**Kick-off: four-axis table-top SCARA robot arm**

Customers who assemble and pack small goods need a fast arm that bolts to a bench among feeders. We plan 1,500 a year. It is a mid-priced machine: cost counts, but precision and uptime come first.

**Work**
- Reach 650 mm, vertical stroke 180 mm, payload 6 kg, tool roll one full turn each way.
- Sweep at least 270°, and work as close as 260 mm to the shoulder axis.
- Speeds: shoulder 380°/s, elbow 650°/s, lift 1,000 mm/s, roll 2,000°/s. The shoulder reaches full speed in 0.3 s, fully loaded and stretched out.
- Press down with 150 N at full reach.
- Repeatability ±0.02 mm in the plane.

**Surroundings**
- With the tool shaft raised, the arm clears fixtures 270 mm high. Nothing stands more than 760 mm above the table.
- Mass up to 32 kg, for two people to lift.
- Dry factory, three shifts. Nothing may trail where it could snag on feeders.

**Interfaces**
- Table: four M10 bolts on a 150 mm square, and two 6 mm pins 110 mm apart on the front bolt line.
- Tools clamp on a 20 mm shaft with a 14 mm through hole.
- Our controller drives 1,100 W of 200 V motors on four outputs. Its cables end in a 24-pole heavy-duty plug and a 25-pole D-sub.
- At the tool, users need 15-pole and 9-pole D-subs (30 V, 1 A a pole), and two 6 mm and two 4 mm air lines at 0.5 MPa.

**Safety**
- Positions survive a power cut.
- The load must not drop when power fails, and an operator can free it by hand.
- A runaway axis stops at the end of its travel.

We assemble, test and machine in house. The region's foundries, forges, moulders, sheet-metal, extrusion, spring, gear, rubber, printing and electronics firms supply the rest.

The designer's answer:

**What the numbers ask**

Six kilograms at 650 mm is 6 × 0.65² = 2.5 kg m² about the shoulder. With links and motors I estimate 5.5 kg m². Pressing with 150 N at full reach tilts the shoulder bearing with 150 × 0.65 = 98 N m. I split the reach into 400 and 250 mm. With the elbow folded to 147.5° the tool comes within 232 mm of the shoulder axis.

**Where the lines run**

Three motors, their encoders, 24 user lines and four air tubes must pass two turning joints. A hose arching from the base to the outer link is easy to replace, but it swings over the feeders. A coiled cable chamber round each reducer would measure at least 110 + 2 × 17 = 144 mm and stand out 20 mm on each side of the 104 mm wide first link. So the harness goes through the joint axes. It is 17 mm thick in a 25 mm bore, which fills 46%.

This decides the joint drives. An ordinary servo's solid shaft would block the bore, and a motor beside the axis needs a belt, which has to be tensioned and changed. I take a hollow strain wave reducer with its own crossed roller bearing and put a frameless 400 W motor and a ring encoder on its input shaft. A sleeve on the reducer's slow output keeps the harness off the fast shaft. The price is that we bond magnets and stators ourselves.

**Shoulder and elbow**

Both joints use the same reducer size, because both pass the same harness. Rated torque is 1.27 N m × 80 × 0.75 = 76 N m at the shoulder and 1.27 × 50 × 0.75 = 47.6 N m at the elbow. The shoulder reducer's peak is 178 N m, so 380°/s takes 5.5 × 6.63 / 178 = 0.20 s.

At 650°/s the elbow motor turns at 5,420 rpm, close to the 5,600 rpm that grease allows. That reducer is therefore oil-filled, which permits 7,500 rpm and lets the joint run at 720°/s.

Sixteen M4 screws on a 64 mm circle join the first link to each reducer. The tilting moment adds 4 × 97,500 / (16 × 64) = 380 N to the worst one, against a preload of about 4 kN.

**One shaft that lifts and rolls**

A separate screw beside the tool shaft would need a second long shaft and a swivel between them, in a nose only 104 mm wide. I choose a ball screw spline: one 20 mm shaft, 380 mm long, with a rotating screw nut above and a rotating spline nut below.

- **Lift:** 200 W, 30 to 50 teeth, 20 mm lead. Thrust is 0.64 × 1.667 × 2π / 0.02 × 0.85 × 0.9 = 256 N.
- **Roll:** 100 W, two belts, 4 × 3.75 = 15:1. Torque is 0.32 × 15 × 0.9 = 4.3 N m.

The screw nut must turn along with the roll, or the shaft would climb. At the brief's lift and roll speeds together the lift motor turns at (3,000 + 333) × 1.667 = 5,560 rpm.

The load can also screw itself down through a braked screw nut. Six kilograms and the shaft give 64 N × 0.02 / 2π = 0.2 N m at the spline nut. So the roll needs a brake too. A brake section of 40 mm in the roll motor would reach 150 mm above the link's rim, into the air fittings behind the user panel. A separate 1 N m brake therefore stands over the intermediate shaft and holds 3.75 N m at the tool.

**Height, link by link**

The column is 297 mm high, the steel ring on it 15 mm, and each joint shows an 11 mm gap. This puts the first link at 323 mm and the second at 394 mm. The raised shaft spans 304 to 684 mm above the table.

**Castings, covers and plates**

Base and links are A356, cast in gravity dies. At 1,500 a year a steel die pays against sand moulds. Pressure die casting would not take the sand cores that hollow the base and first link. The base has 10 mm walls. The first link is a box section with 7 mm sides, open at the ends for the core. The second is an open tub with 4.5 mm walls and ribs under its screws. Joint faces and pilots are milled after casting.

The links' covers are flame-retardant ABS with 2.5 mm walls, injection moulded with draft. Most flat plates and all brackets are laser-cut steel, which needs no dies. The joint motors' flanges and housings, the screw nut's plate and the idler housing are milled from 6061. The roll motor stands on an aluminium plate and two solid risers, which lead its heat into the frame.

**Ends of travel**

Shoulder and elbow stop 1.5° past their ranges, where a bolt head meets 12 mm of urethane on a cast lug. On the shaft, clamp collars backed by snap rings land on urethane buffers, 1 mm below the stroke and 5 mm above it.

**A harness that twists**

The harness is tied at mid-range and has a free loop at each joint. Over its free length it turns 152° / 0.66 m = 230°/m at the shoulder and 147.5° / 0.685 m = 215°/m at the elbow. There the lines lie loose and greased, without a cover, so that each turns by itself.

Phases are insulated for 600 V, and signals beside them are screened. Earth runs from the socket to the castings and on to each motor. A lithium cell keeps the encoders' turn counts.

**Assembly and service**

1. Build the shoulder unit on the bench. Two guide rods hold the stator off the magnets. Lower the unit into the column.
2. Add the first link, then the second with its elbow drive and spline nut.
3. Lower the tool shaft in. The screw nut's plate floats while the shaft is stroked, which centres it, and is then tightened.
4. Fit idler, motors and brake. Slots let the idler and both motors shift by ±1.5 mm to tension the belts, the idler before the roll motor.
5. Thread the harness through the sleeves plug by plug, then close plates and covers.

The cell is changed through a window in the column's front. Four screws free the hood once the user panel is off, with its leads and hoses, and the lamp is unplugged.

**Check against the brief**

- Reach 650 mm, stroke 180 mm, roll ±360°: met.
- Sweep: met, 304° against 270°. Inner radius: met, 232 mm against 260 mm, except low down behind the base, where the controller's plugs stand.
- Speeds: met by motor speed, at 420°/s, 720°/s, 1,100 mm/s and 2,400°/s, each axis by itself.
- Payload 6 kg, and 0.3 s to full speed: to be tested. The estimate is 0.20 s, with the motor at 3.6 of its 3.8 N m peak.
- Pressing force: the drive gives 256 N against 150 N. Stiffness at full reach is to be tested.
- Repeatability: to be tested.
- Fixture clearance: met, 304 mm against 270 mm. Height: met for the robot itself, 684 mm, or 689 mm on the upper stop. Lines that a customer leads down the hollow shaft loop above that. The limit leaves them 760 − 689 = 71 mm; their bend radius is still to be checked against it.
- Mass: met, 28 kg against 32 kg.
- Table, tool, controller and user connections: met. Motors total 1,100 W, and the air lines bear 0.59 MPa.
- No trailing lines: met as far as the user panel. From there the customer's own lines run to the tool, and can go down the hollow shaft.
- Three-shift duty: motor temperatures and harness life to be tested, reducer life to be worked out.
- Positions kept without power: only while the cell is good. Its life isn't shown, and must be worked out from the encoders' standby draw.
- Load held without power: to be tested. One button frees both brakes, so the operator must support the load. It needs the controller's 24 V, which a full power cut takes away. So a 24 V battery of 1 Ah must come in the box, on a 24-pole plug in which only the button's feed and return are wired. The operator will put it in place of the controller's plug and press the button. It isn't in the model yet, and until it is, release by hand is missed in a full power cut. Both brakes draw 0.55 A, which it gives for 1 / 0.55 = 1.8 hours.
- Runaway: to be tested at shoulder, elbow and lift. I estimate 45 kN on the shoulder's M12 stop bolt. It must be of class 12.9, which shears at about 84 mm² × 1,220 × 0.6 = 61 kN; class 8.8 would shear at about 40 kN. The parts list doesn't name the class yet, and this bolt's bending and the elbow's M10 bolt remain to be calculated. The pad is spent. Missed on the roll, which has no hard stop and can wind up the tool's lines. Before release the spline nut needs a stop that allows just over two turns; a crash may spend the last belt, as it does the shoulder's pad. A lug on the nut and one on the link allow less than one turn, and each loose ring between them adds less than one more, so it takes two rings. Still to be worked out are their room round the nut, and a buffer that takes the tool's 8.8 J without harm to the spline's balls. The model still lacks this stop.
- Cost: not costed.

Weak spots that stay open:

- The harness is a wearing part. If the loops take up nothing by swinging, I estimate 290 and 325°/m, and the 6 mm tubes bear about 300. So the elbow's loop must be made longer.
- The roll brake stops slowly. At 2,400°/s a tool of 0.01 kg m² holds 8.8 J, and 8.8 / 3.75 is 134° of roll. With the drive's own inertia I estimate 160°, in which the shaft moves 9 mm. The buyer must say whether a load may sink that far; if not, the brake must be stronger.
- At peak torque the last roll belt pulls 12.9 / 0.0358 = 360 N of about 400 N allowed. The belt maker must confirm that limit, or the belt must be wider.
- The encoders' 5 V supply has almost no drop to spare when warm. It needs a full sum, and thicker cores if that fails.

design.py (build123d, millimetres) builds the pieces and their assembly, and ends with product, the parts list, where each made piece names the folder of its shop programs. Its other words: bodies: what moves as one, the first standing still; joins: how the copies of a body hold; joints: a tree, each at 0 in the pose drawn; stops: copies that meet at the end of a range; couples: gears, screws, belts and cables; order: each copy with the way it comes from, and how far; show: about six seconds of the product at work; stands: false if it is held, hung or bolted down; mounted: what a wall, door or bench holds; carries: the load of its use; yearly: how many are made in a year; spec: the ratings, loads, sizes and flows of such a product; drives: what moves each axis; tools: tool points with their payload; unit: two parts of one bought reducer or screw; harnesses: wires and cables with their ends, holds and runs, cut to length. Part 1 of 4:

FILE: design.py
"""Four-axis table-top SCARA robot: 650 mm reach, 180 mm stroke, 6 kg, all lines inside the arm."""
import functools
import math

from build123d import *


def polar(r, *angles, x=0):
    return [(x + r * math.cos(math.radians(a)), r * math.sin(math.radians(a))) for a in angles]


def bolt_circle(d, count, first=0, x=0):
    return polar(d / 2, *(first + 360 * k / count for k in range(count)), x=x)


def both_sides(y, *xs):
    return [(x, side * y) for x in xs for side in (1, -1)]


def corners(w, h, x=0, y=0):
    return [(x + i * w / 2, y + j * h / 2) for i, j in ((1, 1), (-1, 1), (-1, -1), (1, -1))]


def shifted(points, x):
    return [(x + u, v) for u, v in points]


def pitch_r(teeth):
    return teeth * BELT_PITCH / math.tau


def tip_r(teeth):
    return pitch_r(teeth) - PITCH_LINE


def centres(size):
    """Centre distance of a belt's two pulleys."""
    length, small, large, _ = size
    b = length - (small + large) * BELT_PITCH / 2
    return (b + math.sqrt(b * b - 8 * (pitch_r(large) - pitch_r(small)) ** 2)) / 4


# ---- Axes
LINK_1, LINK_2, STROKE = 400, 250, 180
J1_RANGE, J2_RANGE, J4_RANGE = 152, 147.5, 360
J1_POSE = -90  # from the front of the base
J1_RATIO, J2_RATIO, LEAD = 80, 50, 20

# ---- Metric screws
PITCH = {3: 0.5, 4: 0.7, 5: 0.8, 10: 1.5, 12: 1.75}
CLEAR = {3: 3.4, 4: 4.5, 5: 5.5, 10: 11}
CAP_HEAD = {3: (5.5, 2.5), 4: (7, 3), 5: (8.5, 4), 10: (16, 8), 12: (18, 10)}  # ISO 4762: head, key
BUTTON_HEAD = {3: (5.7, 1.65, 2), 4: (7.6, 2.2, 2.5)}  # ISO 7380: head, height, key
LOW_HEAD = (8.5, 3.5, 3)  # DIN 7984 M5: head, height, key
WASHER_T, LOCK_T, LUG_T, SET_L = 0.8, 0.5, 0.8, 5
LEAD_IN, SLIP = 0.5, 0.04  # chamfer on seats and spigots; play of a pilot, off the shaft
CAST_DRAFT, CAST_R, STOCK = 1.5, 3, 2
EDGE_BREAK = 0.4  # on the castings' cut edges that a hand meets
MOULD_DRAFT, WALL = 1.5, 2.5
ROOT_R = WALL / 2  # where two walls of a moulding meet
SHEET, BEND_R, PLATE_R, CUTOUT_R, PILOT_PLAY = 2, 2, 4, 1.5, 0.4
RING_TAP, JOINT_TAP, COVER_TAP = 14, 10, 8  # thread depths
M4_SINK_D, M5_SINK_D = 7.5, 10
DOWEL_D, DOWEL_L, DOWEL_HOLE, REAM_STOCK, REAM_PAST = 4, 10, 6, 0.2, 1  # ISO 2338 m6 in H7, half in each part
DIAMOND_SHANK_D = DOWEL_D + 0.02  # p6, pressed into H7 so that the pin can't turn
DIAMOND_HEAD, DIAMOND_LAND, DIAMOND_W = (DOWEL_D - 0.03, 4), 1, 3  # a diamond pin's head in H7, each land, across the relief

# ---- Base: front to -y, rear box to +y
FOOT, FOOT_T, FOOT_R = 180, 20, 8
FOOT_HOLES = corners(150, 150)  # table bolts M10 on a 150 square
FOOT_PIN_D, FOOT_PINS = 6, [(55, -75), (-55, -75)]  # H7, for the table's two locating pins
FOOT_SEAT, FOOT_SEAT_Z, FOOT_SEATS = (80, 4), 19, corners(207, 150)  # flat under a 20 mm washer; cut with a disc cutter
COLUMN_D, COLUMN_H, BASE_WALL = 158, 297, 10
BOX_W, BOX_BACK, BOX_H = 124, 128, 294
BASE_MOUTH, DECK_T = 132, 12
REAR_OPENING, REAR_Z = (90, 236), 150
REAR_PLATE = (116, 264)
REAR_SCREWS = [(x, y) for y, x in both_sides(52, -120, 0, 120)]
FLAT_Y, SERVICE_Z, FLAT_H = -67, 87, 110
SERVICE_PLATE, SERVICE_WINDOW, SERVICE_SCREWS = (78, 106), (48, 80), corners(62, 92)
BOTTOM_D, BOTTOM_RECESS, BOTTOM_SCREWS = 158, 5, bolt_circle(145, 4, 45)
RING_T, RING_SPIGOT, SPIGOT_D = 15, 3, BASE_MOUTH - 0.15
RING_SCREWS, RING_SINK = bolt_circle(143, 8, 22.5), 6
RING_DOWEL = polar(72.5, 135)
EARTH_LEDGE, EARTH_LEDGE_AT, EARTH_LEDGE_IN, EARTH_LEDGE_T = (26, 80), (41.5, -100), 11, 12  # behind the connector plate
BASE_EARTHS, EARTH_FACE_W = [(35, -68 - 13 * k) for k in range(4)], 16

# ---- Hard stops: STOP_PAST degrees beyond each end of a range, a bolt's head meets STOP_BUFFER of urethane before a cast lug
J1_STOP = dict(bolt=12, r=68, reach=86, swing=J1_RANGE)
J2_STOP, J2_STOP_TURN = dict(bolt=10, r=64, reach=76, swing=J2_RANGE), -22
STOP_PAST, STOP_BUFFER, STOP_PAD_H, STOP_STRAP, STOP_STRETCH = 1.5, 12, 10, 3, 0.3
STOP_LUG_IN, STOP_LUG_H, STOP_LUG_R = 59.5, 9.5, 3
J1_STOP_BOLT, STOP_SINK, STOP_RELIEF = polar(J1_STOP["r"], 90), (19, 2), (14, 8)
J2_STOP_BOLT = polar(J2_STOP["r"], 180 + J2_STOP_TURN, x=LINK_1)
ZERO_R, ZERO_ANGLE = 60, 203  # a setting pin passes from the first link into the base ring and the second link at each joint's zero
ZERO_HOLE, RING_ZERO_HOLE = polar(ZERO_R, ZERO_ANGLE), polar(ZERO_R, ZERO_ANGLE - 90)

# ---- Belts, 3GT: pitch length, teeth of the driving and the driven pulley, width
BELT_PITCH, PITCH_LINE, BELT_T, BELT_PLAY = 3, 0.38, 1.2, 1
GROOVE = [(1.14, 0), (0.98, 0.06), (0.9, 0.21), (0.85, 0.43), (0.77, 0.64), (0, 1.14)]  # half a 3GT groove, across and deep: tip R0.25, flank R1.52, root R0.85
J3_BELT, J4_BELT_1, J4_BELT_2 = (468, 30, 50, 9), (252, 18, 72, 9), (285, 20, 75, 20)
HUB_L, RIM_T, RIM_OVER, SET_ANGLES = 8, 1, 2, (90, 180)
HUBS = {8: 17, 10: 20, 14: 24}  # by bore
ADJUST = 3  # belt take-up in the plates' slots

# ---- Joint drive, J1 and J2 alike: z from the reducer's output face toward the motor, which sits on the input shaft; its sockets lie to +x
REDUCER_FLANGE_D, REDUCER_FLANGE_Z = 110, (4, 13)
OUTPUT_D, OUTPUT_PILOT, REDUCER_D, REDUCER_L = 80, 2, 90, 44  # hollow strain wave unit, size 25
OUTPUT_SCREWS, HOUSING_SCREWS = bolt_circle(64, 16, 11.25), bolt_circle(100, 12, 15)
HOUSING_SINK = 4.5
OUTPUT_DOWEL, HOUSING_DOWEL_R = [(32, 0)], 50
INPUT_D, INPUT_BORE, INPUT_JOURNAL, INPUT_PILOT = 34, 29, 38, 54
INPUT_Z = (48, 69)  # the input shaft's shoulder and end
FLANGE_W, FLANGE_R, FLANGE_T, FLANGE_SPIGOT = 84, 8, 8, 3
FLANGE_SCREWS, FLANGE_SEAT, MOTOR_SCREWS = bolt_circle(72, 4, 22.5), 4, corners(68, 68)
STATOR_D, STATOR_BORE, STACK_Z, END_TURNS = 76, 51, (63, 81), (54, 68, 5)  # frameless motor, frame 76; end turns: inside, outside, height
MAGNET_D, ROTOR_BORE, ROTOR_HUB_D = 50, 40, 44
CASE_Z, CASE_H, CASE_FLOOR, CASE_ROOM_D, LEAD_NOTCH = REDUCER_L + FLANGE_T, 43, 6, 74, 12  # the motor's housing
MOTOR_TOP, CASE_SEAT = CASE_Z + CASE_H, STACK_Z[1] - CASE_Z
RING_ENCODER, ENCODER_PILOT, ENCODER_SCREWS = (66, 15), (52, 2), both_sides(29.5, 0)
CODE_RING, CODE_RING_Z = (38, 46, 6), MOTOR_TOP + 2
STATOR_SOCKET, ENCODER_SOCKET = (49, 70), (42, 6)  # x and z of their mouths
SLEEVE_D, SLEEVE_PLAY, SLEEVE_BORE, SLEEVE_RIM, SLEEVE_BELL = 28, 0.1, 25, (46, 3), 3
BUSH_SHANK, BUSH_HEAD, BUSH_BELL, BUSH_Z = (32, 6), (40, 7), 5, MOTOR_TOP + RING_ENCODER[1]
SLEEVE_L, SLEEVE_END_PLAY, BUSH_PRESS = BUSH_Z, 1, 0.1
RIM_PLAY = 0.15  # behind the sleeve's rim, so that the link seats on the output alone
BUSH_BEAD, BEAD_LAND, BUSH_NOSE = 32.6, 0.3, (31.6, 1.6)  # snaps behind the encoder's cover
BEAD_ROOM, BEAD_RAMP = 0.2, 0.6
OUTPUT_ORING, CORD, GLAND = 38, 2, (2.7, 1.5)

# ---- Servo motors of the quill: square, pilot, bolt circle, screw, shaft, shaft length, flange
FRAME_60 = dict(square=60, pilot=50, circle=70, screw=5, shaft=14, reach=30, flange=6)
FRAME_40 = dict(square=40, pilot=30, circle=46, screw=4, shaft=8, reach=25, flange=5)
BODY_200W, BODY_100W, BRAKE_L, ENCODER_L, SHAFT_FLAT = 50, 49, 40, 20, 0.5

# ---- First link: x from J1 toward J2, z from its underside
ARM1_Z, ARM1_W, ARM1_H, ARM1_R, ARM1_DRAFT = 323, 104, 60, 7, 2
ARM1_ENDS = (-63, 454)
ARM1_ROOM, ARM1_ROOM_R, ARM1_SEAT = (90, 44), 16, 9
WINDOW_D, PASSAGE_D = 74, 42
LID, LID_H, LID_R, LID_SCREWS = (102, 82), 6, 14, corners(84, 64)
CAP_H, CAP_SCREWS = 8, corners(86, 44)
WELL_D = 7  # screw wells of lids and caps
SPRUE_D = 2.5  # the sprue's stub in their hollow side, which ends over the link's opening
STRIP_W, STRIP_TIE, STRIP_STUD, STRIP_RISE = 24, 150, 60, 10
STRIP_LINE = [(x, SHEET / 2 + z) for x, z in ((38, 0), (115, 0), (132, STRIP_RISE), (STRIP_TIE + 10, STRIP_RISE))]
STRIP_SCREWS, STRIP_SEAT_D, STRIP_SEAT_AT = both_sides(5, 43), 30, [(34, 0)]
STOP_BOSS = (22, 17)

# ---- Second link: x from J2 toward the quill, z from its underside
ARM2_Z, ARM2_H = 394, 65
NOSE_R, TAIL_R, TAIL_X = 52, 65, -28
FRAME_WALL, FRAME_FLOOR, FRAME_DRAFT, RIB_W = 4.5, 5, 1, 9
ELBOW_BOSS, QUILL_BOSS = (114, 14), (98, 20)
NUT_RECESS = (73, 10)
FRAME_EARTHS = [(0, -51), (-28, -51), (28, -51), (78, -51), (78, 51)]  # supply, three motors, user panel

# ---- Tall cover: z from the seam
COVER_INSET, COVER_EDGE_R = 1.5, 4
ROOF = [(307, -2), (291, 40), (270, 69), (240, 97), (206, 118), (164, 137), (125, 151), (85, 162), (45, 169), (0, 172), (-40, 167), (-72, 149), (-98, 108)]
FLUTES, FLUTE_W, FLUTE_R, FLUTE_IN = (214, 48), 14, 5, 7
CHIMNEY_D, CHIMNEY_TOP = 46, 131
LAMP_X, LAMP_SEAT, LAMP_BOSS, LAMP_THREAD = 180, 137, 36, 16
LAMP_BLEND = 4
LAMP_D, LAMP_H, LAMP_NUT = 24, 10, 6
PANEL_AT, PANEL_SLOPE, PANEL, PANEL_T = (108, 161), 15, (100, 68), SHEET
PANEL_SCREWS, PANEL_WINDOW, PANEL_SEAT_T = corners(89, 56), (78, 58), 4
PANEL_AIR, AIR_H = {4: [(30, -19), (13, 19)], 6: [(6, -19), (-10, 19)]}, 20
PANEL_DSUBS, BUTTON_AT = {9: (-13, -12), 15: (-30, 0)}, (31, 8)
PANEL_STUD = (10, -3)  # flush earth stud
SKIRT_D, SKIRT_H, BRIM_R, KEEL, KEEL_DRAFT = (64, 52), 41, 40, (112, 20, 30), 4  # lower cover; keel: length, depth, width
SHOULDER, SHOULDER_FLUTES, SHOULDER_FLUTE_D = (73, 12), polar(38.5, 0, 90, -90), 10
LOWER_SCREWS, SKIRT_MOUTH = [*both_sides(35, -27), (-120, 0)], 43

# ---- Quill and its nuts (ball screw spline 20 x 20): z from the second link's underside
QUILL_D, QUILL_BORE, QUILL_L, QUILL_Z = 20, 14, 380, -90
COLLAR_D, COLLAR_H, LOWER_COLLAR_Z = 38, 10, 28
COLLAR_SCREW, COLLAR_SEAT, COLLAR_SLIT = (14, -4), 8, 1.5
NUT_SEAT, NUT_FLANGE, NUT_RING_L, NUT_SCREWS = 56, (72, 6), 17, bolt_circle(64, 4, 45)
SPLINE_NUT, SPLINE_NUT_TOP, SPLINE_CIRCLE, WIPER = (45, 63), 26, 36, 4
SPLINE_BODY_D, SPLINE_NOSE = 36, (30, 4)  # the nose carries the wiper
SCREW_NUT, SCREW_NUT_Z, SCREW_CIRCLE, OVERTRAVEL = (40, 49), 42, 31, 1
LIFT_BUFFER = (22, COLLAR_D, 8)
NUT_BUFFER = (31, 39, 14)  # 95 Shore A, on the spline nut's steel shoulder; it stands 6 beyond the wiper, and a crash at full speed takes under 5 of them
NUT_BUFFER_Z = SPLINE_NUT_TOP - SPLINE_NUT[1] + SPLINE_NOSE[1] - NUT_BUFFER[2]
TOP_OVERTRAVEL = NUT_BUFFER_Z - (QUILL_Z + LOWER_COLLAR_Z + COLLAR_H)
SNAP_WIRE, SNAP_Z = 2, 7.5  # DIN 7993 ring, sunk in the back of each collar
NUT_PLATE_R, NUT_PLATE_BACK, NUT_PLATE_T, NUT_PLATE_LAND = 47, 38, 10, 4
NUT_PLATE_BOSS, NUT_PLATE_SCREWS = 74, polar(43, 0, 105, -105)  # the plate floats while the quill is stroked, which centres it, and is then tightened

# ---- Quill drives
J4_BELT_2_Z, J3_BELT_Z, J4_BELT_1_Z = 22, 45, 82  # lower ends of the driving pulleys' teeth
PULLEY_BORE, PULLEY_WEB, PULLEY_POCKET = 22, 4, 52
J3_X = LINK_2 - centres(J3_BELT)
IDLER_X = LINK_2 - centres(J4_BELT_2)
J4_X = IDLER_X - centres(J4_BELT_1)
RAIL_Y, PLATE_W = 37, 88
J3_PLATE, J4_PLATE, J4_RISER, J4_TONGUE = (64, 5), (42, 6), (36, 10, 35), (39, 30)  # the J4 plate and risers lead the motor's heat into the frame
J3_SLOTS, J4_SLOTS, IDLER_SLOTS = both_sides(RAIL_Y, -22, 22), both_sides(RAIL_Y, -12, 12), both_sides(RAIL_Y, -13, 13)
BEARING, BEARING_SEAT, JOURNAL, SPACER = (10, 26, 8), 25.99, 10.004, (10, 14, 1)  # 6000, in M7 and on k5
IDLER_PLATE, IDLER_W, IDLER_R, IDLER_BARREL, IDLER_BARREL_Z = (40, 6), 96, 10, 33, (-19, 16)
J4_BRAKE, BRAKE_PILOT, BRAKE_SCREWS = (48, 20), (24, 2), bolt_circle(40, 3)  # on the idler shaft, as the panel leaves no room for a longer motor
BRAKE_NECK, BRAKE_STUB, BRAKE_SOCKET = (16, 18), 20, (17, 7)  # the hub's splined neck; the shaft in the hub; y and height of the socket
BRAKE_PLATE, BRAKE_PLATE_ARM = (50, 5), 14
BRAKE_POST, POST_SPIGOT, BRAKE_POSTS = (10, 43), (6, 4), both_sides(42, 0)
POST_WASHER = (4.3, 12, 1.6)  # DIN 7349, thick enough to bridge the spigot's hole

# ---- Electrics
BUNDLE_R, TIE_SLOT, TIE_GAP, TIE_PAD = 8.5, (6, 2.5), 14, (20, 10, 3)
BASE_BRACKET, BRACKET_X, BASE_TIE_Z, BRACKET_SCREWS = (36, 26, 138), 22, 130, both_sides(10, 39)  # width, foot, height; from the joint's axis
MAST_W, MAST_H, MAST_X, MAST_FOOT, MAST_GATE, MAST_SCREWS = 58, 94, 47, 16, (31, 18), both_sides(21, 37)
MAST_TIE, MAST_SIDE_TIE = 32, (24, -24)  # height, across
LEAD_BRACKET, LEAD_BRACKET_X, LEAD_BRACKET_SCREWS, LEAD_TIE_X = (30, 16, 72, 40), 23, both_sides(8, 33), -11  # width, foot, height, shelf; from the J4 motor's axis
BOARD_T, BOARD_POST, POST_D, BUTTON_D = 1.6, 8, 4.2, 7
RELAY_BOARD, RELAY_HOLES, RELAY_Z = (60, 56), corners(50, 46), 61
BATTERY_BOARD, BATTERY_HOLES, BATTERY_AT = (72, 42), corners(62, 32), (0, 92)
CELL, CELL_Z, CELL_AXIS = (14.3, 50.3), 83, 11.5  # IEC size AA, upright behind the service plate
CELL_HOLDER, HOLDER_FLOOR, HOLDER_SCREWS = (57, 17, 14.5), 2, [(15, 0), (-15, 0)]
JACK_HOLE, JACK_STUD = 3.2, 6
POWER_AT, POWER_CUTOUT, POWER_SCREWS, POWER_EARTHS = (0, -2), (52, 35), corners(70, 32), [(20, 0), (-20, 0)]  # size 6B bulkhead housing
REAR_DSUBS = {25: (0, 58), 15: (-18, -50), 9: (22, -50)}
DSUB = {9: (16.9, 25), 15: (25.2, 33.3), 25: (39, 47)}  # IEC 60807-3: shell, screw spacing
REAR_AIR = {4: [(16, -76), (16, -102)], 6: [(-16, -76), (-16, -102)]}
AIR_THREAD = {4: (12, 14), 6: (14, 17)}  # thread, across flats
EARTH_AT = (36, -34)
POWER_BACK, DSUB_BACK, AIR_BACK, LAMP_BACK, BUTTON_BACK = 8, 6, 10, 14, 12  # how far each reaches inward
ENCODER_MOUTH, BRAKE_MOUTH = 12, 11
ENCODER_SUPPLY = ["+5V", "GND", "VBAT"]
DATA_NETS = {j: [f"SD{j}+", f"SD{j}-", "SCREEN"] for j in (1, 2, 3, 4)}  # a screened pair for each encoder
SIGNAL_NETS = ["+5V_IN", "GND", "BAT_MON", *(net for j in (1, 2, 3, 4) for net in DATA_NETS[j])]
ARM_NETS = [*ENCODER_SUPPLY, *(net for j in (2, 3, 4) for net in DATA_NETS[j]), "SCREEN"]
AUX_NETS = ["+24V", "0V", "BRAKE", "LAMP"]


# ---- Features

def level(z, down=False):
    return Plane(origin=(0, 0, z), x_dir=(1, 0, 0), z_dir=(0, 0, -1 if down else 1))


def disc(d, z0, z1, at=((0, 0),), mode=Mode.ADD, on=Plane.XY):
    with Locations(*(on.location * Pos(x, y, (z0 + z1) / 2) for x, y in at)):
        Cylinder(d / 2, abs(z1 - z0), mode=mode)


def bore(d, z0, z1, at=((0, 0),), on=Plane.XY):
    disc(d, z0, z1, at, Mode.SUBTRACT, on)


def cone(d0, d1, z0, z1, at=((0, 0),), mode=Mode.ADD, on=Plane.XY):
    with Locations(*(on.location * Pos(x, y, (z0 + z1) / 2) for x, y in at)):
        Cone(d0 / 2, d1 / 2, z1 - z0, mode=mode)


def slab(w, h, z0, z1, r=0, at=((0, 0),), mode=Mode.ADD, on=Plane.XY, taper=0):
    with BuildSketch(on.offset(z0)) as s:
        with Locations(*at):
            RectangleRounded(w, h, r) if r else Rectangle(w, h)
    extrude(s.sketch, abs(z1 - z0), dir=on.z_dir * math.copysign(1, z1 - z0), taper=taper, mode=mode)


def hexagon(flats, z0, z1, mode=Mode.ADD):
    with BuildSketch(level(z0)) as s:
        RegularPolygon(flats / 2, 6, major_radius=False)
    extrude(s.sketch, z1 - z0, mode=mode)


def turned(profile, mode=Mode.ADD):
    """Revolves (diameter, z) corners about z."""
    with BuildSketch(Plane.XZ) as s:
        Polygon(*((d / 2, z) for d, z in profile), align=None)
    revolve(s.sketch, Axis.Z, mode=mode)


def seat(face, d, depth, at=((0, 0),)):
    """A bore with its lead-in."""
    bore(d, -depth, 0, at, face)
    cone(d, d + 2 * LEAD_IN, -LEAD_IN, 0, at, Mode.SUBTRACT, face)


def tap_drill(size):
    return round(size - PITCH[size], 1)


def drill_depth(size, depth):
    return depth + 2 * PITCH[size]


def tapped(face, at, size, depth):
    """Blind tapped holes, drilled two pitches past the thread."""
    bore(size, -depth, 0, at, face)
    bore(tap_drill(size), -drill_depth(size, depth), -depth, at, face)


def reamed(face, at, depth=DOWEL_HOLE):
    """Blind holes for dowels and setting pins."""
    bore(DOWEL_D, -depth, 0, at, face)
    bore(DOWEL_D - REAM_STOCK, -depth - REAM_PAST, -depth, at, face)


def spread(height, draft):
    return height * math.tan(math.radians(draft))


def edges_at(part, z):
    return part.edges().filter_by(lambda e: abs(e.bounding_box().min.Z - z) < 0.01 and abs(e.bounding_box().max.Z - z) < 0.01)


# ---- Hard stops

def stop_sector(stop, beside, grow):
    """A sector about +x, whose flanks stand beside mm off the bolt's head at its two end places; grow widens it radially."""
    half = math.radians(180 - stop["swing"] - STOP_PAST)
    apex, far = (CAP_HEAD[stop["bolt"]][0] / 2 + beside) / math.sin(half), 2 * stop["reach"]
    with BuildSketch() as s:
        Polygon((apex, 0), (apex + far, -far * math.tan(half)), (apex + far, far * math.tan(half)), align=None)
        Circle(stop["reach"] + grow, mode=Mode.INTERSECT)
        Circle(STOP_LUG_IN - grow, mode=Mode.SUBTRACT)
        fillet(s.vertices().filter_by(lambda v: abs(v.Y) > 1), STOP_LUG_R)
    return s.sketch


def stop_lug(stop, turn=0, stock=0):
    """Hangs under z = 0; with stock, as cast."""
    with BuildPart() as p:
        if stock:
            loft([Pos(0, 0, z) * Rot(0, 0, turn) * stop_sector(stop, STOP_BUFFER - more, more) for z, more in ((-STOP_LUG_H, stock / 2), (0, stock))])
        else:
            extrude(Rot(0, 0, turn) * stop_sector(stop, STOP_BUFFER, 0), STOP_LUG_H, dir=(0, 0, -1))
    return p.part


def stop_pad(stop):
    """95 Shore A, stretched over its lug; it is changed after a crash."""
    with BuildPart() as p:
        extrude(stop_sector(stop, 0, STOP_STRAP), STOP_PAD_H, dir=(0, 0, 1))
        extrude(stop_sector(stop, STOP_BUFFER + STOP_STRETCH, -STOP_STRETCH), STOP_PAD_H, dir=(0, 0, 1), mode=Mode.SUBTRACT)
    return p.part


def make_stop_pad():
    return stop_pad(J1_STOP)


def make_elbow_stop_pad():
    return stop_pad(J2_STOP)


# ---- Base

REAR = Plane(origin=(0, BOX_BACK, REAR_Z), x_dir=(-1, 0, 0), z_dir=(0, 1, 0))
FRONT = Plane(origin=(0, FLAT_Y, SERVICE_Z), x_dir=(1, 0, 0), z_dir=(0, -1, 0))
LEDGE = REAR.offset(-EARTH_LEDGE_IN)


@functools.cache
def base_outside():
    """As cast: parted at x = 0, with stock on foot, top and rear."""
    with BuildPart() as half:
        with BuildSketch(Plane.YZ):
            with Locations((0, COLUMN_H / 2)):
                Rectangle(2 * FOOT, COLUMN_H + 2 * STOCK + 2 * spread(FOOT / 2, CAST_DRAFT))
        extrude(amount=FOOT / 2, taper=CAST_DRAFT)
    with BuildPart() as foot:
        rise = spread(FOOT / 2, CAST_DRAFT)
        slab(FOOT + 2 * rise, 2 * (FOOT_T + rise), 0, FOOT / 2, on=Plane.YZ, taper=CAST_DRAFT)
        fillet(foot.faces().sort_by(Axis.X)[-1].edges().filter_by(Axis.Z), FOOT_R)
    with BuildPart() as box:
        rise = spread(BOX_W / 2, CAST_DRAFT)
        depth = BOX_BACK + STOCK + rise
        slab(depth, 2 * (BOX_H + rise), 0, BOX_W / 2, at=[(depth / 2, 0)], on=Plane.YZ, taper=CAST_DRAFT)
        fillet(box.faces().sort_by(Axis.X)[-1].edges().sort_by(Axis.Z)[-1], 5)
    with BuildPart() as p:
        disc(COLUMN_D, 0, COLUMN_H + 10)
        add([foot.part, box.part])
        add(half.part, mode=Mode.INTERSECT)
        mirror(about=Plane.YZ)
        fillet(p.edges().filter_by(lambda e: e.is_interior and 1 < abs(e.position_at(0.5).X) < COLUMN_D / 2), CAST_R)
    return p.part


@functools.cache
def base_room():
    """What the sand core leaves hollow"""
    inner, mouth, ceiling = COLUMN_D - 2 * BASE_WALL, BASE_MOUTH - 2 * STOCK, COLUMN_H - DECK_T
    with BuildPart() as box:
        slab(BOX_W - 2 * BASE_WALL, BOX_BACK - 10, FOOT_T - 6, ceiling, at=[(0, (BOX_BACK - 10) / 2)])
        fillet(box.edges(), 5)
    with BuildPart() as p:
        turned([(0, FOOT_T - 4), (mouth, FOOT_T - 4), (inner, FOOT_T + 4), (inner, ceiling - 18), (mouth, ceiling - 8), (0, ceiling - 8)])
        slab(COLUMN_D, FLAT_H + 10, -BASE_WALL, 20, on=FRONT, taper=-30, mode=Mode.SUBTRACT)
        add(box.part)
        disc(mouth, -10, COLUMN_H + 10)
        slab(*REAR_OPENING, -15, 10, 8, on=REAR)
        slab(*SERVICE_WINDOW, -15, 20, 8, on=FRONT)
        slab(*EARTH_LEDGE, -EARTH_LEDGE_T, STOCK, CAST_R, [EARTH_LEDGE_AT], Mode.SUBTRACT, LEDGE)
    return p.part


def make_base():
    with BuildPart() as p:
        add(base_outside())
        add(base_room(), mode=Mode.SUBTRACT)
        slab(2 * FOOT, 2 * BOX_BACK, 0, COLUMN_H, mode=Mode.INTERSECT)
        seat(level(COLUMN_H), BASE_MOUTH, DECK_T + 12)
        tapped(level(COLUMN_H), RING_SCREWS, 5, RING_TAP)
        reamed(level(COLUMN_H), RING_DOWEL, DOWEL_L / 2)
        bore(STOP_RELIEF[0], -STOP_RELIEF[1], 0, J1_STOP_BOLT, level(COLUMN_H))
        bore(FOOT_PIN_D, 0, FOOT_T + 3, FOOT_PINS)
        bore(BOTTOM_D + 1, 0, BOTTOM_RECESS)
        tapped(level(BOTTOM_RECESS, True), BOTTOM_SCREWS, 4, COVER_TAP)
        bore(CLEAR[10], 0, FOOT_T + 3, FOOT_HOLES)
        bore(FOOT_SEAT[0], FOOT_SEAT_Z, FOOT_SEAT_Z + FOOT_SEAT[1], FOOT_SEATS)
        slab(COLUMN_D, FLAT_H, 0, 20, on=FRONT, mode=Mode.SUBTRACT)
        bore(4, -BASE_WALL - 1, 0, SERVICE_SCREWS, FRONT)
        tapped(REAR, REAR_SCREWS, 4, COVER_TAP)
        with BuildSketch(LEDGE):  # left bare for the earth lugs
            SlotCenterPoint(BASE_EARTHS[0], BASE_EARTHS[-1], EARTH_FACE_W)
        extrude(amount=STOCK, mode=Mode.SUBTRACT)
        tapped(LEDGE, BASE_EARTHS, 4, COVER_TAP)
    return p.part


RING_OUT = [(SPIGOT_D - 2 * LEAD_IN, -RING_SPIGOT), (SPIGOT_D, LEAD_IN - RING_SPIGOT), (SPIGOT_D, 0), (COLUMN_D, 0), (COLUMN_D, RING_T - 1), (COLUMN_D - 2, RING_T)]
RING_IN = [(REDUCER_D, -RING_SPIGOT), (REDUCER_D, RING_T - LEAD_IN), (REDUCER_D + 2 * LEAD_IN, RING_T)]
RING_PIN_HOLES = polar(HOUSING_DOWEL_R, -90) + RING_ZERO_HOLE


def make_base_ring():
    with BuildPart() as p:
        turned(RING_OUT + RING_IN[::-1])
        bore(CLEAR[5], 0, RING_T, RING_SCREWS)
        bore(M5_SINK_D, RING_T - RING_SINK, RING_T, RING_SCREWS)
        tapped(level(RING_T), HOUSING_SCREWS, 4, JOINT_TAP)
        bore(J1_STOP["bolt"], -RING_SPIGOT, RING_T, J1_STOP_BOLT)
        bore(STOP_SINK[0], RING_T - STOP_SINK[1], RING_T, J1_STOP_BOLT)
        bore(DOWEL_D, 0, RING_T, RING_DOWEL)
        reamed(level(RING_T), RING_PIN_HOLES)
    return p.part


# ---- First link

def arm1_section(w, h, r, draft=0):
    lean, mid = spread(h / 2, draft), ARM1_H / 2
    with BuildSketch(Plane.YZ) as s:
        side = [(w / 2 - lean, mid - h / 2), *([(w / 2, mid)] if draft else []), (w / 2 - lean, mid + h / 2)]
        Polygon(*side, *((-y, z) for y, z in side[::-1]), align=None)
        fillet(s.vertices().filter_by(lambda v: abs(v.Y - mid) > 1), r)
    return s.sketch


ARM1_JOINTS = (level(0), Plane(origin=(LINK_1, 0, ARM1_H), x_dir=(-1, 0, 0), z_dir=(0, 0, -1)))  # z from each reducer into the link


@functools.cache
def arm1_beam():
    """Parted at half height, with stock on both ends."""
    x0, x1, lean = ARM1_ENDS[0] - STOCK, ARM1_ENDS[1] + STOCK, spread(ARM1_H / 2, ARM1_DRAFT)
    with BuildPart() as p:
        extrude(arm1_section(ARM1_W, ARM1_H, ARM1_R, ARM1_DRAFT), 2 * LINK_1, both=True)
        with BuildSketch(Plane.XZ):
            Polygon((x0, -1), (x1, -1), (x1 + lean, ARM1_H / 2), (x1, ARM1_H + 1), (x0, ARM1_H + 1), (x0 - lean, ARM1_H / 2), align=None)
        extrude(amount=ARM1_W, both=True, mode=Mode.INTERSECT)
    return p.part


def arm1_outside():
    """As cast, with stock on the stop lug and on the top, which is faced as the datum of both joints."""
    x0, x1 = ARM1_ENDS
    with BuildPart() as p:
        add([arm1_beam(), stop_lug(J1_STOP, stock=STOCK)])
        slab(x1 - x0 + STOCK, ARM1_W - 2 * ARM1_R - STOCK, ARM1_H, ARM1_H + STOCK, at=[((x0 + x1) / 2, 0)], taper=20)
    return p.part


@functools.cache
def arm1_room():
    """What the sand core leaves hollow"""
    floor = (ARM1_H - ARM1_ROOM[1]) / 2
    with BuildPart() as p:
        extrude(Pos(ARM1_ENDS[0] - 30) * arm1_section(*ARM1_ROOM, ARM1_ROOM_R), ARM1_ENDS[1] - ARM1_ENDS[0] + 60, dir=(1, 0, 0))
        cone(STRIP_SEAT_D + 1, STRIP_SEAT_D - 3, floor - 0.5, ARM1_SEAT + 1.5, STRIP_SEAT_AT, Mode.SUBTRACT)
        cone(STOP_BOSS[0], STOP_BOSS[0] + 6, ARM1_H - STOP_BOSS[1], ARM1_H, J2_STOP_BOLT, Mode.SUBTRACT)
        for joint in ARM1_JOINTS:
            cone(WINDOW_D + 3, WINDOW_D - 5, floor - 0.5, ARM1_SEAT + 1.5, mode=Mode.SUBTRACT, on=joint)
            disc(PASSAGE_D - 2 * STOCK, -10, ARM1_H / 2, on=joint)
            disc(WINDOW_D - 2 * STOCK, ARM1_H / 2, ARM1_H + 10, on=joint)
    return p.part


def make_arm_1():
    with BuildPart() as p:
        add([arm1_beam(), stop_lug(J1_STOP)])
        add(arm1_room(), mode=Mode.SUBTRACT)
        slab(2 * ARM1_W, 4 * ARM1_H, *ARM1_ENDS, on=Plane.YZ, mode=Mode.INTERSECT)
        for joint in ARM1_JOINTS:
            outer = Plane(origin=joint.origin, x_dir=joint.x_dir, z_dir=-joint.z_dir)
            seat(outer, OUTPUT_D, OUTPUT_PILOT)
            bore(WINDOW_D, ARM1_SEAT, ARM1_H, on=joint)
            bore(PASSAGE_D, 0, ARM1_SEAT, on=joint)
            bore(CLEAR[4], 0, ARM1_SEAT, OUTPUT_SCREWS, joint)
            cone(PASSAGE_D, PASSAGE_D + 4, ARM1_SEAT - 2, ARM1_SEAT, mode=Mode.SUBTRACT, on=joint)
            bore(3, ARM1_H - 12, ARM1_H, LID_SCREWS, joint)
            bore(DOWEL_D, 0, ARM1_SEAT, OUTPUT_DOWEL, joint)
        bore(STRIP_SEAT_D, ARM1_SEAT, ARM1_H, STRIP_SEAT_AT)
        bore(4, 0, ARM1_SEAT, STRIP_SCREWS)
        bore(DOWEL_D, 0, ARM1_SEAT, ZERO_HOLE)
        bore(DOWEL_D, ARM1_H - ARM1_SEAT, ARM1_H, shifted(ZERO_HOLE, LINK_1))
        bore(J2_STOP["bolt"], ARM1_H - STOP_BOSS[1], ARM1_H, J2_STOP_BOLT)
        for end in ARM1_END_FACES:
            tapped(end, CAP_SCREWS, 3, COVER_TAP)
    return p.part


ARM1_END_FACES = [Plane(origin=(x, 0, ARM1_H / 2), x_dir=(0, 1, 0), z_dir=(way, 0, 0)) for x, way in zip(ARM1_ENDS, (-1, 1))]


def lid_outside(w, h, r, height, screws):
    with BuildPart() as p:
        slab(w, h, 0, height, r, taper=5)
        fillet(edges_at(p, height), 3.5)
        cone(WELL_D, WELL_D + 1, WALL, height + 1, screws, Mode.SUBTRACT)
        bore(CLEAR[3], 0, WALL, screws)
    return p.part


def lid_room(w, h, r, height, screws):
    """The hollow side, which stops short of the screw wells"""
    x, y = screws[0]
    land = WELL_D / 2 + WALL - 0.5
    with BuildPart() as p:
        with BuildSketch() as s:
            Rectangle(w - 2 * WALL, 2 * (y - land))
            Rectangle(2 * (x - land), h - 2 * WALL)
            fillet(s.vertices().sort_by_distance((0, 0, 0))[:4], land - 0.5)
        extrude(amount=height - WALL, taper=5)
        fillet(edges_at(p, height - WALL), 1)
        cone(SPRUE_D, SPRUE_D + 2 * spread(height, MOULD_DRAFT), 0, height, mode=Mode.SUBTRACT)
    return p.part


JOINT_COVER = (*LID, LID_R, LID_H, LID_SCREWS)
END_CAP = (ARM1_W - 2, ARM1_H, ARM1_R, CAP_H, CAP_SCREWS)


def lid(sizes):
    with BuildPart() as p:
        add(lid_outside(*sizes))
        add(lid_room(*sizes), mode=Mode.SUBTRACT)
    return p.part


def make_joint_cover():
    return lid(JOINT_COVER)


def make_end_cap():
    return lid(END_CAP)


# ---- Second link

FLANK = math.asin((TAIL_R - NOSE_R) / (LINK_2 - TAIL_X))


def half_width(x):
    return (NOSE_R + (LINK_2 - x) * math.sin(FLANK)) / math.cos(FLANK)


def arm2_plan(z, inset=0):
    """Nose and tail arcs with their tangents."""
    nose, tail, s, c = NOSE_R - inset, TAIL_R - inset, math.sin(FLANK), math.cos(FLANK)
    with BuildSketch(level(z)) as plan:
        with BuildLine():
            front = ThreePointArc((LINK_2 + nose * s, -nose * c), (LINK_2 + nose, 0), (LINK_2 + nose * s, nose * c))
            back = ThreePointArc((TAIL_X + tail * s, tail * c), (TAIL_X - tail, 0), (TAIL_X + tail * s, -tail * c))
            Line(front @ 1, back @ 0)
            Line(back @ 1, front @ 0)
        make_face()
    return plan.sketch


COVER_SCREWS = [at for x in FLUTES for at in both_sides(round(half_width(x) - FLUTE_IN, 1), x)]
DECK_SCREWS = [*shifted(J3_SLOTS, J3_X), *shifted(J4_SLOTS, J4_X), *shifted(IDLER_SLOTS, IDLER_X), *shifted(NUT_PLATE_SCREWS, LINK_2), *COVER_SCREWS, *FRAME_EARTHS]
QUILL_AT, FRAME_PIN_HOLES = [(LINK_2, 0)], polar(HOUSING_DOWEL_R, 0) + ZERO_HOLE


@functools.cache
def frame_outside():
    """As cast: parted at the rim, with stock on rim, underside and stop lug."""
    with BuildPart() as p:
        extrude(arm2_plan(ARM2_H + STOCK), ARM2_H + 2 * STOCK, dir=(0, 0, -1), taper=FRAME_DRAFT)
        add(stop_lug(J2_STOP, J2_STOP_TURN, STOCK))
    return p.part


@functools.cache
def frame_room():
    """The open tub, less its ribs and bosses"""
    top = ARM2_H + STOCK
    with BuildPart() as p:
        with BuildSketch(level(top)) as plan:
            add(arm2_plan(0, FRAME_WALL))
            for x, y in DECK_SCREWS:
                SlotCenterPoint((x, y + math.copysign(20, y)) if abs(y) > 1 else (x + 20, 0), (x, y), RIB_W, mode=Mode.SUBTRACT)
            offset(amount=-CAST_R)
            offset(amount=CAST_R)
        extrude(plan.sketch, top - FRAME_FLOOR, dir=(0, 0, -1), taper=FRAME_DRAFT)
        fillet(edges_at(p, FRAME_FLOOR), CAST_R / 2)
        for (d, h), at in ((ELBOW_BOSS, [(0, 0)]), ((10, 13), ZERO_HOLE), ((10, 13), shifted(LOWER_SCREWS[2:], LINK_2)), (QUILL_BOSS, QUILL_AT)):
            cone(d + h, d, 0, h, at, Mode.SUBTRACT)
        for d, at in ((REDUCER_D, [(0, 0)]), (NUT_SEAT, QUILL_AT)):
            cone(d - 3 * STOCK, d - 2 * STOCK, -STOCK, QUILL_BOSS[1] + 1, at)
    return p.part


def make_arm_2_frame():
    under = level(0, True)
    with BuildPart() as p:
        add(frame_outside())
        add(frame_room(), mode=Mode.SUBTRACT)
        slab(4 * LINK_2, 4 * TAIL_R, 0, ARM2_H, mode=Mode.INTERSECT)
        seat(under, REDUCER_D, ELBOW_BOSS[1] + 1)
        bore(4, 0, ELBOW_BOSS[1], HOUSING_SCREWS)
        add(stop_lug(J2_STOP, J2_STOP_TURN))
        reamed(under, [(x, -y) for x, y in FRAME_PIN_HOLES])
        bore(NUT_RECESS[0], 0, NUT_RECESS[1], QUILL_AT)
        seat(level(NUT_RECESS[1], True), NUT_SEAT, QUILL_BOSS[1], QUILL_AT)
        bore(4, 0, QUILL_BOSS[1], shifted(NUT_SCREWS, LINK_2))
        tapped(under, shifted(LOWER_SCREWS, LINK_2), 3, COVER_TAP)
        tapped(level(ARM2_H), DECK_SCREWS, 4, JOINT_TAP)
    return p.part


PANEL_PLANE = Plane(Pos(PANEL_AT[0], 0, PANEL_AT[1]) * Rot(0, PANEL_SLOPE, 0))


def cover_flutes(wall):
    with BuildPart() as p:
        for x, y in COVER_SCREWS:
            for z in (0, 200):
                grow = wall + spread(z, 1)
                with BuildSketch(level(WALL - wall + z)):
                    with Locations((x, y + math.copysign(15 - FLUTE_R, y))):
                        RectangleRounded(FLUTE_W + 2 * grow, 30 + 2 * grow, FLUTE_R + grow)
            loft()
        if not wall:
            fillet(edges_at(p, WALL), ROOT_R)
    return p.part


@functools.cache
def cover_body(wall=0):
    """The tall cover's outside, or with wall the room in it."""
    with BuildSketch(Plane.XZ.offset(-TAIL_R - 5)) as side:
        with BuildLine():
            roof = Spline(*ROOF, mode=Mode.PRIVATE)
            arch = Spline(*(Vector(at) + roof.tangent_at(at).rotate(Axis.Z, 90) * wall for at in ROOF))
            Polyline(arch @ 1, ((arch @ 1).X, -20), ((arch @ 0).X, -20), arch @ 0)
        make_face()
    with BuildPart() as p:
        extrude(arm2_plan(-10, COVER_INSET + wall - spread(10, MOULD_DRAFT)), 200, taper=MOULD_DRAFT)
        extrude(side.sketch, 2 * TAIL_R + 10, dir=(0, -1, 0), mode=Mode.INTERSECT)
        split(bisect_by=Plane.XY)
        uprights = []
        if wall:
            add(cover_flutes(wall), mode=Mode.SUBTRACT)
            uprights = p.edges(Select.NEW).filter_by(lambda e: abs((e % 0.5).Z) > 0.9)
        fillet([*uprights, *p.faces().sort_by(lambda f: f.normal_at().Z)[-1].edges()], COVER_EDGE_R - wall)
        flare = 2 * spread(80, MOULD_DRAFT)
        with BuildPart(mode=Mode.PRIVATE) as chimney:
            cone(CHIMNEY_D - 2 * wall + flare, CHIMNEY_D - 2 * wall, CHIMNEY_TOP - 80, CHIMNEY_TOP, QUILL_AT)
        with BuildPart(mode=Mode.PRIVATE) as boss:
            cone(LAMP_BOSS - 2 * wall + flare, LAMP_BOSS - 2 * wall, LAMP_SEAT - wall - 80, LAMP_SEAT - wall, [(LAMP_X, 0)])
            fillet(edges_at(boss, LAMP_SEAT - wall), LAMP_BLEND - wall)
        with BuildPart(mode=Mode.PRIVATE) as pad:
            grow = 2 * spread(40, MOULD_DRAFT) + 3 - 2 * wall
            slab(PANEL[0] * math.cos(math.radians(PANEL_SLOPE)) + grow, PANEL[1] + grow, PANEL_AT[1] - 40, PANEL_AT[1] + 20, 7 - wall, [(PANEL_AT[0], 0)], taper=MOULD_DRAFT)
            split(bisect_by=PANEL_PLANE.offset(-PANEL_SEAT_T if wall else 0), keep=Keep.BOTTOM)
            if wall:
                fillet(pad.faces().sort_by(Axis.Z)[-1].edges(), ROOT_R)
        add([chimney.part, boss.part, pad.part])
        if wall:
            with BuildPart(mode=Mode.PRIVATE) as window:
                slab(PANEL_WINDOW[0] * math.cos(math.radians(PANEL_SLOPE)) + 2, PANEL_WINDOW[1] + 2, PANEL_AT[1] - 40, PANEL_AT[1] + 20, 5, [(PANEL_AT[0], 0)], taper=MOULD_DRAFT)
                split(bisect_by=PANEL_PLANE, keep=Keep.BOTTOM)
            add(window.part)
            disc(LAMP_THREAD + 0.3, LAMP_SEAT - 5, LAMP_SEAT, [(LAMP_X, 0)])
            disc(CLEAR[4], 0, WALL, COVER_SCREWS)
        else:
            fillet(p.edges(Select.NEW), ROOT_R)
            add(cover_flutes(wall), mode=Mode.SUBTRACT)
    return p.part


def make_arm_2_cover():
    with BuildPart() as p:
        add(cover_body())
        add(cover_body(WALL), mode=Mode.SUBTRACT)
        bore(4, -PANEL_SEAT_T - 0.1, 0, PANEL_SCREWS, PANEL_PLANE)
    return p.part


@functools.cache
def skirt_body(wall=0):
    """The lower cover's outside, or with wall the room in it; z runs down from the link."""
    length, depth, width = KEEL
    with BuildPart() as keel:
        slab(2 * length, width - 2 * wall + 2 * spread(depth, KEEL_DRAFT), -depth, SKIRT_H, at=[(-WALL, 0)], taper=KEEL_DRAFT)
        slope = math.atan2(depth - WALL, length - SKIRT_D[0] / 2)
        split(bisect_by=Plane(Pos(-length, 0, WALL) * Rot(0, -math.degrees(slope), 0)).offset(-wall), keep=Keep.BOTTOM)
        split(bisect_by=Plane.YZ.offset(-15), keep=Keep.BOTTOM)
        if wall:
            fillet(keel.faces().sort_by(Axis.Z)[-1].edges().sort_by(SortBy.LENGTH)[-2:], ROOT_R)
        split(bisect_by=Plane.XY)
    with BuildPart() as shoulder:
        d, h = SHOULDER[0] - 2 * wall, SHOULDER[1] - wall
        cone(d, d - 2 * spread(h, 2 * MOULD_DRAFT), 0, h)
        fillet(edges_at(shoulder, h), ROOT_R / 2 if wall else 1.5)
        cone(SHOULDER_FLUTE_D + 2 * wall, SHOULDER_FLUTE_D + 2 * wall + 1, 0, SHOULDER[1], SHOULDER_FLUTES, Mode.SUBTRACT)
    with BuildPart() as p:
        cone(SKIRT_D[0] - 2 * wall, SKIRT_D[1] - 1.7 * wall, 0, SKIRT_H - wall)
        fillet(edges_at(p, SKIRT_H - wall), 4 - wall)
        add([keel.part, shoulder.part])
        if wall:
            disc(SKIRT_MOUTH, 0, SKIRT_H)
            disc(CLEAR[3], 0, WALL, LOWER_SCREWS)
        else:
            with BuildSketch() as brim:
                Circle(BRIM_R)
                for at in LOWER_SCREWS[:2]:
                    SlotCenterPoint((at[0] / 2, at[1] / 2), at, 11)
                with Locations((LOWER_SCREWS[2][0] / 2, 0)):
                    RectangleRounded(12 - LOWER_SCREWS[2][0], width + 8, 8)
            extrude(amount=WALL)
    return p.part


def make_lower_cover():
    with BuildPart() as p:
        add(skirt_body())
        add(skirt_body(WALL), mode=Mode.SUBTRACT)
    return p.part


# ---- Pulleys

def tooth_w(size):
    return size[3] + 2 * BELT_PLAY


def toothed(teeth):
    """The outline of a 3GT pulley, with a groove on +x."""
    r, step = tip_r(teeth), 360 / teeth
    groove = [*((-u, v) for u, v in GROOVE), *GROOVE[-2::-1]]
    points = [[polar(r - v, k * step + math.degrees(u / (r - v)))[0] for u, v in groove] for k in range(teeth)]
    with BuildSketch() as s:
        with BuildLine():
            add([Edge.make_three_point_arc(*row[i:i + 3]) for row in points for i in range(0, len(row) - 1, 2)])
            add([Edge.make_three_point_arc(points[k - 1][-1], *polar(r, (k - 0.5) * step), points[k][0]) for k in range(teeth)])
        make_face()
    return s.sketch


def radial(angle, r, z):
    return Rot(0, 0, angle) * Pos(r, 0, z) * Rot(0, 90, 0)


def shaft_hole(d, z0, z1):
    return [(d + 2 * LEAD_IN, z0), (d, z0 + LEAD_IN), (d, z1 - LEAD_IN), (d + 2 * LEAD_IN, z1)]


def shaft_pulley(teeth, top, hole, rim=RIM_T):
    """Teeth from z = 0 up to top, between two rims if it has any, and a hub with two set screws below them."""
    return dict(teeth=teeth, top=top, rim=rim, inside=shaft_hole(hole, -rim - HUB_L, top + rim), hub=dict(d=HUBS[hole], bore=hole, screws=-rim - HUB_L / 2))


def set_screw_holes(hub):
    for angle in SET_ANGLES:
        bore(4, 0, hub["d"], on=Plane(radial(angle, 0, hub["screws"])))


J3_MOTOR_PULLEY = shaft_pulley(J3_BELT[1], tooth_w(J3_BELT), FRAME_60["shaft"])
J4_MOTOR_PULLEY = shaft_pulley(J4_BELT_1[1], tooth_w(J4_BELT_1), FRAME_40["shaft"])
J4_LARGE_PULLEY = shaft_pulley(J4_BELT_1[2], tooth_w(J4_BELT_1), BEARING[0], 0)
J4_SMALL_PULLEY = shaft_pulley(J4_BELT_2[1], tooth_w(J4_BELT_2), BEARING[0])
# The screw nut's pulley is a cup round its nut, and dips into the pocket of the spline nut's
SCREW_PULLEY_Z, SPLINE_PILOT = SCREW_NUT_Z - PULLEY_WEB, SPLINE_NUT_TOP - J4_BELT_2_Z
SCREW_PULLEY_H = J3_BELT_Z + tooth_w(J3_BELT) - SCREW_PULLEY_Z
SCREW_NUT_PULLEY = dict(teeth=J3_BELT[2], top=SCREW_PULLEY_H, holes=bolt_circle(SCREW_CIRCLE, 4), inside=[
    (PULLEY_BORE, 0), (PULLEY_BORE, PULLEY_WEB), (SCREW_NUT[0], PULLEY_WEB), *shaft_hole(SCREW_NUT[0], 0, SCREW_PULLEY_H)[2:]])

SPLINE_NUT_PULLEY = dict(teeth=J4_BELT_2[2], top=tooth_w(J4_BELT_2), holes=bolt_circle(SPLINE_CIRCLE, 4), inside=[
    (SPLINE_NUT[0] + 0.6, 0), (SPLINE_NUT[0], 0.3), (SPLINE_NUT[0], SPLINE_PILOT), (PULLEY_BORE, SPLINE_PILOT),
    (PULLEY_BORE, SPLINE_PILOT + PULLEY_WEB), (PULLEY_POCKET, SPLINE_PILOT + PULLEY_WEB), (PULLEY_POCKET, tooth_w(J4_BELT_2))])


def pulley(teeth, top, inside, rim=0, hub=None, holes=None):
    with BuildPart() as p:
        extrude(toothed(teeth), top, dir=(0, 0, 1))
        if rim:
            for z in (-rim, top):
                disc(round(2 * (tip_r(teeth) + RIM_OVER)), z, z + rim)
        if hub:
            disc(hub["d"], inside[0][1], 0)
            set_screw_holes(hub)
        turned([(0, inside[0][1]), *inside, (0, inside[-1][1])], Mode.SUBTRACT)
        if holes:
            bore(CLEAR[5], 0, top, holes)
    return p.part


def make_screw_nut_pulley():
    return pulley(**SCREW_NUT_PULLEY)


def make_spline_nut_pulley():
    return pulley(**SPLINE_NUT_PULLEY)


# ---- Motor plates

def slots(at, depth):
    with BuildSketch() as s:
        with Locations(*at):
            SlotCenterToCenter(ADJUST, CLEAR[4])
    extrude(s.sketch, depth, mode=Mode.SUBTRACT)


def motor_screws(frame):
    return bolt_circle(frame["circle"], 4 if frame is FRAME_60 else 2, 45)


def motor_holes(frame, at, t):
    bore(frame["pilot"] + PILOT_PLAY, 0, t)
    bore(frame["screw"], 0, t, motor_screws(frame))
    slots(at, t)


def make_j3_motor_plate():
    length, t = J3_PLATE
    with BuildPart() as p:
        slab(length, PLATE_W, 0, t, PLATE_R)
        motor_holes(FRAME_60, J3_SLOTS, t)
    return p.part


def make_j4_motor_plate():
    length, t = J4_PLATE
    with BuildPart() as p:
        with BuildSketch() as s:
            Rectangle(length, PLATE_W)
            Rectangle(*J4_TONGUE, align=(Align.MIN, Align.CENTER))
            fillet(s.vertices(), PLATE_R)
        extrude(amount=t)
        motor_holes(FRAME_40, J4_SLOTS, t)
        bore(4, 0, t, LEAD_BRACKET_SCREWS)
    return p.part


RISER_HOLES = [(x, 0) for x, y in J4_SLOTS if y > 0]


def make_motor_riser():
    length, width, height = J4_RISER
    with BuildPart() as p:
        slab(length, width, 0, height)
        bore(CLEAR[4], 0, height, RISER_HOLES)
    return p.part


# ---- Joint drive

def make_motor_flange():
    top = FLANGE_T + FLANGE_SPIGOT
    with BuildPart() as p:
        slab(FLANGE_W, FLANGE_W, 0, FLANGE_T, FLANGE_R)
        disc(STATOR_D - SLIP, FLANGE_T, top)
        seat(level(0, True), INPUT_PILOT, top)
        bore(CLEAR[5], 0, top, FLANGE_SCREWS)
        bore(M5_SINK_D, FLANGE_SEAT, top, FLANGE_SCREWS)
        bore(5, 0, FLANGE_T, MOTOR_SCREWS)
    return p.part


def make_motor_housing():
    """A cup: one bore holds the stator and pilots on the flange, and the floor carries the encoder."""
    top = level(CASE_H)
    with BuildPart() as p:
        slab(FLANGE_W, FLANGE_W, 0, CASE_H, FLANGE_R)
        seat(level(0, True), STATOR_D, CASE_SEAT)
        bore(CASE_ROOM_D, 0, CASE_H - CASE_FLOOR)
        seat(top, ENCODER_PILOT[0], CASE_FLOOR)
        slab(FLANGE_W / 2, LEAD_NOTCH, 0, STACK_Z[0] - CASE_Z, at=[(FLANGE_W / 2, 0)], mode=Mode.SUBTRACT)
        bore(CLEAR[5], 0, CASE_H, MOTOR_SCREWS)
        bore(3, CASE_H - CASE_FLOOR, CASE_H, ENCODER_SCREWS)
        tapped(top, MAST_SCREWS, 4, COVER_TAP)
    return p.part


ROTOR_HUB, ROTOR_END = dict(d=ROTOR_HUB_D, bore=INPUT_D, screws=INPUT_Z[0] + HUB_L / 2), CODE_RING_Z + CODE_RING[2]


def spigot(d, z0, z1):
    return [(d, z0), (d, z1 - math.copysign(LEAD_IN, z1 - z0)), (d - 2 * LEAD_IN, z1)]


ROTOR_OUT = [(ROTOR_HUB_D, INPUT_Z[0]), (ROTOR_HUB_D, STACK_Z[0]), *spigot(ROTOR_BORE - SLIP, STACK_Z[0], CODE_RING_Z), *spigot(CODE_RING[0] - SLIP, CODE_RING_Z, ROTOR_END)]
ROTOR_IN = shaft_hole(INPUT_D, INPUT_Z[0], ROTOR_END)


def make_rotor_shaft():
    """It sits on the reducer's input shaft, against its shoulder, and runs in that shaft's two bearings."""
    with BuildPart() as p:
        turned(ROTOR_OUT + ROTOR_IN[::-1])
        set_screw_holes(ROTOR_HUB)
    return p.part


SLEEVE_RIM_T = SLEEVE_RIM[1] - RIM_PLAY
SLEEVE_OUT = [(SLEEVE_RIM[0], 0), (SLEEVE_RIM[0], SLEEVE_RIM_T), (SLEEVE_D - SLEEVE_PLAY, SLEEVE_RIM_T), (SLEEVE_D - SLEEVE_PLAY, SLEEVE_L - 1), (SLEEVE_D - 0.7, SLEEVE_L)]
SLEEVE_IN = [(SLEEVE_BORE, 0), (SLEEVE_BORE, SLEEVE_L - 2), (SLEEVE_BORE + 0.6, SLEEVE_L)]


def make_cable_sleeve():
    with BuildPart() as p:
        turned(SLEEVE_OUT + SLEEVE_IN[::-1])
        fillet(edges_at(p, 0).sort_by(SortBy.RADIUS)[0], SLEEVE_BELL)
    return p.part


BEAD_Z = -BUSH_SHANK[1] - BEAD_ROOM - BEAD_RAMP
BUSH_END = BEAD_Z - BEAD_LAND - BUSH_NOSE[1]
BUSH_OUT = [(BUSH_NOSE[0], BUSH_END), (BUSH_BEAD, BEAD_Z - BEAD_LAND), (BUSH_BEAD, BEAD_Z),
            *((BUSH_SHANK[0] + BUSH_PRESS, z) for z in (BEAD_Z + BEAD_RAMP, 0)), *spigot(BUSH_HEAD[0], 0, BUSH_HEAD[1])]
BUSH_IN = [*shaft_hole(SLEEVE_D + BUSH_PRESS, BUSH_END, 0)[:2], (SLEEVE_D + BUSH_PRESS, SLEEVE_END_PLAY), (SLEEVE_BORE, SLEEVE_END_PLAY), (SLEEVE_BORE, BUSH_HEAD[1])]


def make_sleeve_bush():
    """Steadies the sleeve's far end, and covers its lip with a bell mouth. Its bead keeps it in once the motor's heat has eased the press fit."""
    with BuildPart() as p:
        turned(BUSH_OUT + BUSH_IN[::-1])
        fillet(edges_at(p, BUSH_HEAD[1]).sort_by(SortBy.RADIUS)[0], BUSH_BELL)
    return p.part


# ---- Quill drives

def shaft_flats(d, z0, z1):
    for angle in SET_ANGLES:
        slab(2, d, z0, z1, at=[(d / 2 - SHAFT_FLAT + 1, 0)], mode=Mode.SUBTRACT, on=Plane(Rot(0, 0, angle)))


IDLER_SHOULDER = (IDLER_BARREL_Z[1] - IDLER_BARREL_Z[0]) / 2 - BEARING[2]
IDLER_FLATS = {-1: HUB_L, 1: HUB_L + BRAKE_STUB}
IDLER_ENDS = {side: IDLER_SHOULDER + BEARING[2] + SPACER[2] + wheel["top"] + 2 * wheel["rim"] + IDLER_FLATS[side] for side, wheel in ((-1, J4_SMALL_PULLEY), (1, J4_LARGE_PULLEY))}


def idler_half(side):
    d, journal_end, end = BEARING[0] - 0.02, IDLER_SHOULDER + BEARING[2], IDLER_ENDS[side]
    steps = [(SPACER[1], IDLER_SHOULDER), (JOURNAL, IDLER_SHOULDER), (JOURNAL, journal_end), (d, journal_end + LEAD_IN), (d, end - LEAD_IN), (d - 2 * LEAD_IN, end)]
    return [(across, side * z) for across, z in steps]


def make_idler_shaft():
    with BuildPart() as p:
        turned([(0, -IDLER_ENDS[-1]), *idler_half(-1)[::-1], *idler_half(1), (0, IDLER_ENDS[1])])
        for side, end in IDLER_ENDS.items():
            shaft_flats(BEARING[0], side * (end - IDLER_FLATS[side]), side * end)
    return p.part


def make_idler_housing():
    (length, t), (low, high) = IDLER_PLATE, IDLER_BARREL_Z
    with BuildPart() as p:
        slab(length, IDLER_W, 0, t, IDLER_R)
        disc(IDLER_BARREL, low, high)
        bore(BEARING[1] - 2, low, high)
        for face in (level(high), level(low, True)):
            seat(face, BEARING_SEAT, BEARING[2])
        slots(IDLER_SLOTS, t)
        bore(POST_SPIGOT[0], 0, t, BRAKE_POSTS)
    return p.part


def post_half(side):
    (d, length), (pin, reach) = BRAKE_POST, POST_SPIGOT
    return [(d, side * length / 2), *spigot(pin - SLIP, side * length / 2, side * (length / 2 + reach))]


def make_brake_post():
    end = BRAKE_POST[1] / 2 + POST_SPIGOT[1]
    with BuildPart() as p:
        turned([(0, -end), *post_half(-1)[::-1], *post_half(1), (0, end)])
        for face in (level(end), level(-end, True)):
            tapped(face, [(0, 0)], 4, JOINT_TAP)
    return p.part
